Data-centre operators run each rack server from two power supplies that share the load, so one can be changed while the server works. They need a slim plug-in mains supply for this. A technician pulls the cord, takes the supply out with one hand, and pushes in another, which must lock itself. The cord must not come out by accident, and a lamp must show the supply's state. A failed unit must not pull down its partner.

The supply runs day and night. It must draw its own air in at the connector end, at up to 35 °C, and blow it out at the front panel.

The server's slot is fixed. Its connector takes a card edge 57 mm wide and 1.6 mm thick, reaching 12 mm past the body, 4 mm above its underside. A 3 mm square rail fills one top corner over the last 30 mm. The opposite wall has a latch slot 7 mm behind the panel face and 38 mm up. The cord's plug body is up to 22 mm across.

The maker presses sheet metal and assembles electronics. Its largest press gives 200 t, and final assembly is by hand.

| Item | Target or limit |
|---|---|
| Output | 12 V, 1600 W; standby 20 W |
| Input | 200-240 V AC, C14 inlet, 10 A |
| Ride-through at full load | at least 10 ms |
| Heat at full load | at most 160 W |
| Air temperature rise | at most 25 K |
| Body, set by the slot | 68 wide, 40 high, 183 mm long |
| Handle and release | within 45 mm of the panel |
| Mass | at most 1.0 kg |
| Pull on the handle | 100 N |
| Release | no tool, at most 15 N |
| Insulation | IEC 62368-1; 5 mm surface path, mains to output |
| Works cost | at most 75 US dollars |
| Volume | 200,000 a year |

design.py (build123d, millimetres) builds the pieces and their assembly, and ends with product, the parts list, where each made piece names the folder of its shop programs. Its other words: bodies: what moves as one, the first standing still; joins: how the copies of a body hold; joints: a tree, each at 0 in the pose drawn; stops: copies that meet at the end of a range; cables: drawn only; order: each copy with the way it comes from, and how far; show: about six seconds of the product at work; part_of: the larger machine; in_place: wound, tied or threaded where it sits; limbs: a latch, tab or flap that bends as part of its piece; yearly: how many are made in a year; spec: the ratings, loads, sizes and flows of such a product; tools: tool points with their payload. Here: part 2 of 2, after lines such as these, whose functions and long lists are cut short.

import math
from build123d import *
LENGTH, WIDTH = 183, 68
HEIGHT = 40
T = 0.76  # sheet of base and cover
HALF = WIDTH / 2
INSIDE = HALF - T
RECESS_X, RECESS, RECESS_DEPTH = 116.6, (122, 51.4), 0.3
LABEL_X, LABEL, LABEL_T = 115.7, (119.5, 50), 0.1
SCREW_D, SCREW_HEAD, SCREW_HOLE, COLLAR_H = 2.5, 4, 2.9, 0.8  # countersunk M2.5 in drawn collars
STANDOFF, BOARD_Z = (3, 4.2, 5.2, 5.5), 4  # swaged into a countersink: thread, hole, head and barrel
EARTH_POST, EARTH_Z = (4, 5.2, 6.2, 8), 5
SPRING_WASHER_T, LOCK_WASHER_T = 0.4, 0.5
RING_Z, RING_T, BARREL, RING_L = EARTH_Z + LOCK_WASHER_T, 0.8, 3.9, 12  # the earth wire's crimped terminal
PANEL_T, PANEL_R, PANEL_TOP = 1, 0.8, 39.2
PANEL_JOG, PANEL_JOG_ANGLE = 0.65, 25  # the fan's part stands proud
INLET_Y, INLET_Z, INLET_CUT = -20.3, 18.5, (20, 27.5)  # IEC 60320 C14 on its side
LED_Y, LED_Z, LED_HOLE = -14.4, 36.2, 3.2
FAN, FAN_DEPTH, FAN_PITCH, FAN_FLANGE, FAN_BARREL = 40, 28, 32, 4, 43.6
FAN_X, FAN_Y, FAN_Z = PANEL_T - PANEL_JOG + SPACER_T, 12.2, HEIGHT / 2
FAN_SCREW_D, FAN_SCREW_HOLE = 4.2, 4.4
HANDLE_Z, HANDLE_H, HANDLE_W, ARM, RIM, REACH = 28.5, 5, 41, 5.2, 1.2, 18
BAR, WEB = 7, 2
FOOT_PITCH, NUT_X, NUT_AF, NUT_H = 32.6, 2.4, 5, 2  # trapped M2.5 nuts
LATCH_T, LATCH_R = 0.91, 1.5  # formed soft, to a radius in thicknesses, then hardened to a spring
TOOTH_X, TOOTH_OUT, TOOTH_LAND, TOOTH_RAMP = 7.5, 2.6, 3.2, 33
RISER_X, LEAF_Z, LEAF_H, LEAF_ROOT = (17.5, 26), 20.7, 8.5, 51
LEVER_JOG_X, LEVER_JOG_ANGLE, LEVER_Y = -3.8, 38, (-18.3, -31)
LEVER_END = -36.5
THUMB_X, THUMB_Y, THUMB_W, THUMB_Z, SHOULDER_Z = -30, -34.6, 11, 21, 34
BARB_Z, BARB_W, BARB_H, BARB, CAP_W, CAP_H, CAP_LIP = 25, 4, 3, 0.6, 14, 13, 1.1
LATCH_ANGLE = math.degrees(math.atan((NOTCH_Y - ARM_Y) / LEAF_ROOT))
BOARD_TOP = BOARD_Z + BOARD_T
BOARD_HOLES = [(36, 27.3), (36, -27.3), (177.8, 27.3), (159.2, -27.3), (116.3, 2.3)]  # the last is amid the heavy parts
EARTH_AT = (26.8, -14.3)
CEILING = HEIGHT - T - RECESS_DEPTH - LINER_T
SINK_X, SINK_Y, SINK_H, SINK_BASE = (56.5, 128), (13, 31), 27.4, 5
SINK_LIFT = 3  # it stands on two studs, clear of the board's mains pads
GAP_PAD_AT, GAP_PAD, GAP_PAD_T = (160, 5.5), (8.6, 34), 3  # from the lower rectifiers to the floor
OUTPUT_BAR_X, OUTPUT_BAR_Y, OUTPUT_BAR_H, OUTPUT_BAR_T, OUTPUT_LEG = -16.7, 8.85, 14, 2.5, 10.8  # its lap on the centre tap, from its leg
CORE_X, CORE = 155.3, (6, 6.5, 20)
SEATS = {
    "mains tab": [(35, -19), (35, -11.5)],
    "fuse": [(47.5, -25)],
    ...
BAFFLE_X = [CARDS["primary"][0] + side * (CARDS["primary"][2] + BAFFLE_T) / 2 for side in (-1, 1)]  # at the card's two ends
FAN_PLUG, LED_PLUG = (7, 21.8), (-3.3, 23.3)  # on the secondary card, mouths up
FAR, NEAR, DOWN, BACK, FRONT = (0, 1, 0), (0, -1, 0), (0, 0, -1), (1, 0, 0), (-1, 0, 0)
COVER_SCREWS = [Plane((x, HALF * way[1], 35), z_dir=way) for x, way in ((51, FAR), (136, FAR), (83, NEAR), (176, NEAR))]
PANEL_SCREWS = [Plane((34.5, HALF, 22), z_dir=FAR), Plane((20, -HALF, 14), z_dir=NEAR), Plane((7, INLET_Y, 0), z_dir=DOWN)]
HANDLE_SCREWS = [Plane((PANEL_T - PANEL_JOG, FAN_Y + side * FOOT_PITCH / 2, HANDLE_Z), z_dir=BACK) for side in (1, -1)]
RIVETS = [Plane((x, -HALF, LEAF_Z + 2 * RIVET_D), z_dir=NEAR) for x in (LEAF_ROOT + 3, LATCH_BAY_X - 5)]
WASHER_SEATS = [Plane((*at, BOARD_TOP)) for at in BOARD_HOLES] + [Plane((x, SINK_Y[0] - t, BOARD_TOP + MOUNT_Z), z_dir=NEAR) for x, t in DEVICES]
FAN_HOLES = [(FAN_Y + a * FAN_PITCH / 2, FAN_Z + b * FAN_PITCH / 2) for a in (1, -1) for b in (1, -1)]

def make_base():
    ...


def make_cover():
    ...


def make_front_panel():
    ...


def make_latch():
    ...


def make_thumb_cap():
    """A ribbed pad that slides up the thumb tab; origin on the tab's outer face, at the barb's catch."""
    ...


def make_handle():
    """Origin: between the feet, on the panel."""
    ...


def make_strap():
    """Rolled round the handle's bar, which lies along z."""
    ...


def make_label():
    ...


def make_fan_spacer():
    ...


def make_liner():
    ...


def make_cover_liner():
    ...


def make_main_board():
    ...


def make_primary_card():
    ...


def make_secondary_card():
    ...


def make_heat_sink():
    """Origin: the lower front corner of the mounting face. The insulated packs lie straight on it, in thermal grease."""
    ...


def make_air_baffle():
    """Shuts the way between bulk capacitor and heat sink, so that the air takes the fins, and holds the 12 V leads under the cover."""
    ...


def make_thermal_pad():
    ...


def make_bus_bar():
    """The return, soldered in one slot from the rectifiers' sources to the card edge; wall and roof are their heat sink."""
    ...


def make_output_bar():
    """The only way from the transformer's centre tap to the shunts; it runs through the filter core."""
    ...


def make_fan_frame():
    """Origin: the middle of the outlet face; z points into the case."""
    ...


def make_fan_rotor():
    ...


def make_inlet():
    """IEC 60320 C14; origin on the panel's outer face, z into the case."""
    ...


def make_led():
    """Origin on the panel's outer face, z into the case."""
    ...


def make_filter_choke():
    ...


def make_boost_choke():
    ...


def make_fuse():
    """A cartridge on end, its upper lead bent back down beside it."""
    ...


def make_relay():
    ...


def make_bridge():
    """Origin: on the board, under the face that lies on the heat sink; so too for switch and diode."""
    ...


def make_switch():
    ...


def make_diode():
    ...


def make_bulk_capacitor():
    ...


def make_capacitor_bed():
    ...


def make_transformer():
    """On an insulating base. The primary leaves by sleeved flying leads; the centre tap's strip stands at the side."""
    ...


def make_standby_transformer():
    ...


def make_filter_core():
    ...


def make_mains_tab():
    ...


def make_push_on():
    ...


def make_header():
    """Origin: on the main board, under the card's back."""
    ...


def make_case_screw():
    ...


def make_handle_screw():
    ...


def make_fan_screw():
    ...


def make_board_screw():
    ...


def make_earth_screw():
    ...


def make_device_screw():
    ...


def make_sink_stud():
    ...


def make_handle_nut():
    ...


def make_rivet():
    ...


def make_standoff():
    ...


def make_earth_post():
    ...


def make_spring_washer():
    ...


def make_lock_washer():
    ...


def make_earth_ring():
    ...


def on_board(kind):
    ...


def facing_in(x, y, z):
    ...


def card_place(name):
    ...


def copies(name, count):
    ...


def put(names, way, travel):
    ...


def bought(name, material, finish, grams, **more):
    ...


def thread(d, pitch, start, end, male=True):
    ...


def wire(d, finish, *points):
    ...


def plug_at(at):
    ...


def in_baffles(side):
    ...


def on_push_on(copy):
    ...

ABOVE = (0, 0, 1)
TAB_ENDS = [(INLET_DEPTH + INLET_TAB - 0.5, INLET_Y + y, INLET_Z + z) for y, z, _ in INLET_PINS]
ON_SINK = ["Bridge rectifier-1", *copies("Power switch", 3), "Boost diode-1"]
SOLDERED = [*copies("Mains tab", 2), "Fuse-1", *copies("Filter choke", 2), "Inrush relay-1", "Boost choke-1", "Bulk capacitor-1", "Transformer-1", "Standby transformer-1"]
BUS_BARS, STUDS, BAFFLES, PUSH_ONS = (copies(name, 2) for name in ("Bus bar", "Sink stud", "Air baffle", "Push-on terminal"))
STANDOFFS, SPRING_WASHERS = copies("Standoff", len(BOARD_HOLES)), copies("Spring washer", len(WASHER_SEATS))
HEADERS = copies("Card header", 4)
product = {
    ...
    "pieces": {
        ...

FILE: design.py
        "Transformer": bought("resonant transformer 16:1:1, wound to order, triple-insulated primary, on a base, 5.5 uH in series, 36 uH across, 4 kV, loss 14 W", "ferrite and copper", "#d8b32a plastic", 110),
        "Standby transformer": bought("flyback transformer EE16, 12 V 2 A and 14 V, 4 kV, loss 0.8 W", "ferrite and copper", "#d8b32a plastic", 8),
        "Card header": bought("pin header 2x5, 2 mm pitch, angled", "brass in pa6", "black plastic", 0.4),

        "Filter core": bought("coated powder core for a bus bar, 15 nH at 133 A", "iron powder", "dark grey paint", 3.5),
        "Mains tab": bought("solder tab 4.8 x 0.8, DIN 46244", "brass, tinned", "tin", 0.3),
        "Push-on terminal": bought("insulated locking crimp receptacle 4.8 x 0.8, 16 A", "brass in pa6 V0", "white plastic", 0.6),
        "Case screw": bought("countersunk cross-recess screw M2.5 x 3, small head, with a locking patch", "steel", "zinc steel", 0.15, threads=thread(SCREW_D, 0.45, -0.75, -3)),
        "Handle screw": bought("countersunk cross-recess screw M2.5 x 6, small head, with a locking patch", "steel", "blackened steel", 0.3, threads=thread(SCREW_D, 0.45, -0.75, -6)),
        "Fan screw": bought("thread-forming fan screw 4.2 x 6, low pan head", "steel", "blackened steel", 1, threads=thread(FAN_SCREW_D, -1.4, 0, -6)),
        "Board screw": {"bought": "ISO7045 M3x5"},
        "Device screw": {"bought": "ISO7045 M3x8"},
        "Earth screw": bought("pan head cross-recess screw M4 x 6, with a locking patch", "steel", "zinc steel", 1.5, threads=thread(4, 0.7, 0, -6)),
        "Sink stud": bought("heat sink stud M2.5 x 5 with a collar and a solder pin", "brass, tinned", "tin", 0.6, threads=thread(SCREW_D, 0.45, SINK_LIFT, SINK_LIFT + 5)),
        "Handle nut": {"bought": "ISO4032 M2.5", "finish": "blackened steel"},
        "Rivet": bought("countersunk rivet 2 x 3", "steel", "zinc steel", 0.1, set=True),
        "Standoff": bought("swage standoff M3 x 4 for thin sheet", "steel", "zinc steel", 0.45, set=True, threads=thread(3, 0.5, BOARD_Z, 0, male=False)),
        "Earth post": bought("swage standoff M4 x 5 for thin sheet", "steel", "zinc steel", 0.75, set=True, threads=thread(4, 0.7, EARTH_Z, 0, male=False)),
        "Spring washer": bought("curved spring washer DIN 137 A3", "spring steel", "zinc steel", 0.06),
        "Lock washer": bought("internally toothed lock washer DIN 6797 J4.3", "spring steel", "zinc steel", 0.1),
        "Earth ring": bought("crimp ring terminal DIN 46234 4-2.5", "copper, tinned", "tin", 0.7),
    },
    "bodies": {"case": ["Base-1"], "rotor": ["Fan rotor-1"]},
    "joins": [
        *[[standoff, "Base-1", "stake"] for standoff in [*STANDOFFS, "Earth post-1"]],
        *[[rivet, sheet, "stake"] for rivet in copies("Rivet", 2) for sheet in ("Latch-1", "Base-1")],
        ["Thumb cap-1", "Latch-1", "snap"],
        ["Mains inlet-1", "Front panel-1", "snap"],
        ["Status LED-1", "Front panel-1", "snap"],
        ["Cord strap-1", "Handle-1", "tie"],  # it closes on its own hooks
        ["Label-1", "Cover-1", "glue"],
        ["Cover liner-1", "Cover-1", "glue"],
        ["Liner-1", "Base-1", "glue"],
        ["Thermal pad-1", "Base-1", "glue"],
        *[[baffle, part, "glue"] for baffle in BAFFLES for part in ("Bulk capacitor-1", "Heat sink-1")],
        *[[push_on, tab, "snap"] for push_on, tab in zip(PUSH_ONS, copies("Mains tab", 2))],
        ["Output bar-1", "Transformer-1", "solder"],
        ["Capacitor bed-1", "Bulk capacitor-1", "glue"],
        *[[part, "Main board-1", "glue"] for part in ("Capacitor bed-1", "Boost choke-1", "Transformer-1", "Filter core-1")],
        *[[part, "Main board-1", "solder"] for part in [*ON_SINK, *STUDS, *SOLDERED, *BUS_BARS, "Output bar-1", *HEADERS]],
        *[[header, "Primary card-1", "solder"] for header in HEADERS[:2]],
        *[[header, "Secondary card-1", "solder"] for header in HEADERS[2:]],
    ],
    "joints": [{"name": "fan", "type": "hinge", "on": "case", "moves": "rotor", "at": [FAN_X, FAN_Y, FAN_Z], "axis": [1, 0, 0]}],
    # the leaf bends along its length, not at one line
    "limbs": [{"name": "latch", "of": "Latch-1", "box": [[LEVER_END - 1, -HALF - 4, LEAF_Z - 1], [LEAF_ROOT, LEVER_Y[0] + 1, HEIGHT + 1]],
               "at": [LEAF_ROOT, -INSIDE + LATCH_T / 2, LEAF_Z + LEAF_H / 2], "axis": [0, 0, -1], "range": [0, LATCH_ANGLE], "with": ["Thumb cap-1"]}],
    "stops": [{"joint": "latch", "at": LATCH_ANGLE, "between": ["latch", "Front panel-1"]}, {"joint": "latch", "at": 0, "between": ["latch", "Base-1"]}],
    # earth, line and neutral are 1.5 mm2, soldered and sleeved on the loose inlet; the fan's four and the lamp's two wires are each one lead in a 4 kV sleeve
    "cables": [
        wire(2.4, "#7fae2e plastic", (TAB_ENDS[0], BACK), ((28, -22, 17), NEAR), ((EARTH_AT[0], -30, 11.5), DOWN), ((EARTH_AT[0], EARTH_AT[1] - RING_L, RING_Z + BARREL / 2), FAR)),
        wire(2.4, "#6b3f22 plastic", (TAB_ENDS[1], BACK), ((31, -26.5, 20), ABOVE), ((33, -23, 31), FAR), on_push_on(0)),
        wire(2.4, "#2458b0 plastic", (TAB_ENDS[2], BACK), ((29, -16, 31), FAR), on_push_on(1)),
        wire(2.6, "black plastic", ((FAN_X + FAN_DEPTH, -4, 35), BACK), *in_baffles(1), ((157, 20, 37), BACK), plug_at(FAN_PLUG)),
        wire(2, "black plastic", ((8, LED_Y, LED_Z), BACK), ((32, -11, 36.5), BACK), *in_baffles(-1), ((147, 14, 34.8), BACK), plug_at(LED_PLUG)),
    ],
    "order": [
        {"put": ["Base-1"]},
        put([*STANDOFFS, "Earth post-1"], ABOVE, 45),
        {"group": "front", "steps": [
            {"put": ["Front panel-1"]},
            {"group": "grip", "steps": [{"put": ["Handle-1"]}, put(copies("Handle nut", 2), ABOVE, 10)]},
            put(["@grip"], FRONT, 10),
            put(copies("Handle screw", 2), BACK, 45),
            put(["Fan spacer-1"], ABOVE, 45),
            put(["Fan frame-1", "Fan rotor-1"], ABOVE, 45),
            put(copies("Fan screw", 4), FRONT, 35),
            put(["Mains inlet-1"], FRONT, 30),
            put(["Status LED-1"], FRONT, 12),
        ]},
        put(["@front"], FRONT, 45),
        put(["Case screw-6"], NEAR, 8),
        put(["Case screw-7"], DOWN, 8),
        put(["Lock washer-1"], ABOVE, 45),
        put(["Earth ring-1"], ABOVE, 45),
        put(["Earth screw-1"], ABOVE, 45),
        put(["Latch-1"], ABOVE, 25),
        put(copies("Rivet", 2), NEAR, 6),
        put(["Thumb cap-1"], DOWN, 15),
        put(["Liner-1"], ABOVE, 45),
        put(["Thermal pad-1"], ABOVE, 45),
        {"group": "converter", "steps": [
            {"put": ["Main board-1"]},
            {"group": "primary control", "steps": [{"put": ["Primary card-1"]}, put(HEADERS[:2], NEAR, 8)]},
            put(["@primary control"], ABOVE, 40),
            put(SOLDERED, ABOVE, 40),
            {"group": "output link", "steps": [{"put": ["Output bar-1"]}, put(["Filter core-1"], FRONT, 15)]},
            put(["@output link"], ABOVE, 40),
            put(BUS_BARS, ABOVE, 40),
            {"group": "sink", "steps": [{"put": ["Heat sink-1"]}, put(STUDS, DOWN, 10), put(ON_SINK, NEAR, 15),
                                        put(SPRING_WASHERS[len(BOARD_HOLES):], NEAR, 15), put(copies("Device screw", 5), NEAR, 15)]},
            put(["@sink"], ABOVE, 40),
            {"put": ["Capacitor bed-1"], "in_place": "poured"},
            {"group": "secondary control", "steps": [{"put": ["Secondary card-1"]}, put(HEADERS[2:], NEAR, 8)]},
            put(["@secondary control"], ABOVE, 40),
            put(BAFFLES, ABOVE, 30),
        ]},
        put(["@converter"], ABOVE, 45),
        put(SPRING_WASHERS[:len(BOARD_HOLES)], ABOVE, 45),
        put(copies("Board screw", len(BOARD_HOLES)), ABOVE, 45),
        put(PUSH_ONS, ABOVE, 25),
        put(["Case screw-5"], FAR, 8),
        {"group": "lid", "steps": [{"put": ["Cover-1"]}, put(["Cover liner-1"], DOWN, 40), put(["Label-1"], ABOVE, 5)]},
        put(["@lid"], ABOVE, 40),
        put(["Case screw-1", "Case screw-2"], FAR, 8),
        put(["Case screw-3", "Case screw-4"], NEAR, 8),
        {"put": ["Cord strap-1"], "in_place": "wound"},
    ],
    "show": [
        {"move": {"latch": LATCH_ANGLE}, "seconds": 1.2},
        {"move": {"latch": 0}, "seconds": 0.4},
        {"light": True, "seconds": 0.8},
        {"move": {"fan": 2160}, "seconds": 3.6, "steady": True},
    ],
    "spec": {
        "size": [None, WIDTH + TOOTH_OUT, HEIGHT],
        "volts": 230,
        "watts": 1600,
        "mates": [["Mains inlet-1", "C14"], ["Front panel-1", "fan 40 seat"]],
        "swap": {"pull": [-1, 0, 0], "grip": "Handle-1", "release": "latch", "tools": False},
        "air": {"in": [1, 0, 0], "watts": 140, "rise": 20},
        "amps": {"Output bar-1": 133, "Bus bar-1": 67, "Bus bar-2": 67},
        "live": {part: 400 for part in [*ON_SINK, "Heat sink-1", "Bulk capacitor-1"]},  # but for the sink, only their leads are bare
        "loads": [{"on": "Handle-1", "newtons": 100, "way": [-1, 0, 0]}],
    },
}

if __name__ == "__main__":
    case_screw, handle_screw, fan_screw, handle_nut = make_case_screw(), make_handle_screw(), make_fan_screw(), make_handle_nut()
    board_screw, device_screw, sink_stud, rivet, standoff = make_board_screw(), make_device_screw(), make_sink_stud(), make_rivet(), make_standoff()
    air_baffle, mains_tab, push_on = make_air_baffle(), make_mains_tab(), make_push_on()
    filter_choke, switch, bus_bar, header, spring_washer = make_filter_choke(), make_switch(), make_bus_bar(), make_header(), make_spring_washer()
    assembly = Compound(children=[
        Location() * make_base(),  # Base-1
        Location() * make_cover(),  # Cover-1
        Location() * make_front_panel(),  # Front panel-1
        Location() * make_latch(),  # Latch-1
        Location((THUMB_X, THUMB_Y, BARB_Z + 0.05)) * make_thumb_cap(),  # Thumb cap-1
        Location((-PANEL_JOG, FAN_Y, HANDLE_Z)) * make_handle(),  # Handle-1
        Location((-PANEL_JOG - REACH - BAR / 2, FAN_Y, HANDLE_Z), (90, 0, 0)) * make_strap(),  # Cord strap-1
        Location((LABEL_X, 0, HEIGHT - RECESS_DEPTH)) * make_label(),  # Label-1
        facing_in(PANEL_T - PANEL_JOG, FAN_Y, FAN_Z) * make_fan_spacer(),  # Fan spacer-1
        facing_in(FAN_X, FAN_Y, FAN_Z) * make_fan_frame(),  # Fan frame-1
        facing_in(FAN_X, FAN_Y, FAN_Z) * make_fan_rotor(),  # Fan rotor-1

        facing_in(0, INLET_Y, INLET_Z) * make_inlet(),  # Mains inlet-1
        facing_in(0, LED_Y, LED_Z) * make_led(),  # Status LED-1
        Location((0, 0, T)) * make_liner(),  # Liner-1
        Location((RECESS_X, 0, CEILING)) * make_cover_liner(),  # Cover liner-1
        Location((0, 0, BOARD_Z)) * make_main_board(),  # Main board-1
        card_place("primary") * make_primary_card(),  # Primary card-1
        card_place("secondary") * make_secondary_card(),  # Secondary card-1
        Location((SINK_X[0], SINK_Y[0], BOARD_TOP + SINK_LIFT)) * make_heat_sink(),  # Heat sink-1
        Location((*GAP_PAD_AT, T)) * make_thermal_pad(),  # Thermal pad-1
        *[Location((x, 0, BOARD_TOP)) * air_baffle for x in BAFFLE_X],  # Air baffle
        on_board("fuse")[0] * make_fuse(),  # Fuse-1
        on_board("relay")[0] * make_relay(),  # Inrush relay-1
        on_board("bridge")[0] * make_bridge(),  # Bridge rectifier-1
        on_board("boost choke")[0] * make_boost_choke(),  # Boost choke-1
        on_board("diode")[0] * make_diode(),  # Boost diode-1
        on_board("bulk capacitor")[0] * make_bulk_capacitor(),  # Bulk capacitor-1
        on_board("bulk capacitor")[0] * make_capacitor_bed(),  # Capacitor bed-1
        on_board("transformer")[0] * make_transformer(),  # Transformer-1
        on_board("output bar")[0] * make_output_bar(),  # Output bar-1
        Location((CORE_X, SEATS["output bar"][0][1] + OUTPUT_BAR_Y, BOARD_TOP)) * make_filter_core(),  # Filter core-1
        on_board("standby transformer")[0] * make_standby_transformer(),  # Standby transformer-1
        *[place * filter_choke for place in on_board("filter choke")],  # Filter choke
        *[place * mains_tab for place in on_board("mains tab")],  # Mains tab
        *[place * push_on for place in on_board("mains tab")],  # Push-on terminal
        *[place * switch for place in on_board("switch")],  # Power switch
        *[place * bus_bar for place in on_board("bus bar")],  # Bus bar
        *[place * header for place in on_board("header")],  # Card header
        *[Location(plane) * case_screw for plane in COVER_SCREWS + PANEL_SCREWS],  # Case screw
        *[Location(plane) * handle_screw for plane in HANDLE_SCREWS],  # Handle screw
        *[facing_in(-PANEL_JOG - NUT_X - NUT_H, plane.origin.Y, HANDLE_Z) * handle_nut for plane in HANDLE_SCREWS],  # Handle nut
        *[Location(Plane((-PANEL_JOG, y, z), z_dir=FRONT)) * fan_screw for y, z in FAN_HOLES],  # Fan screw
        *[Location(plane) * rivet for plane in RIVETS],  # Rivet
        *[Location(at) * standoff for at in BOARD_HOLES],  # Standoff
        *[Location(seat) * spring_washer for seat in WASHER_SEATS],  # Spring washer
        *[Location(seat.offset(SPRING_WASHER_T)) * board_screw for seat in WASHER_SEATS[:len(BOARD_HOLES)]],  # Board screw
        *[Location(seat.offset(SPRING_WASHER_T)) * device_screw for seat in WASHER_SEATS[len(BOARD_HOLES):]],  # Device screw
        Location(EARTH_AT) * make_earth_post(),  # Earth post-1
        Location((*EARTH_AT, EARTH_Z)) * make_lock_washer(),  # Lock washer-1
        Location((*EARTH_AT, RING_Z)) * make_earth_ring(),  # Earth ring-1
        Location((*EARTH_AT, RING_Z + RING_T)) * make_earth_screw(),  # Earth screw-1
        *[place * sink_stud for place in on_board("sink stud")],  # Sink stud
    ])
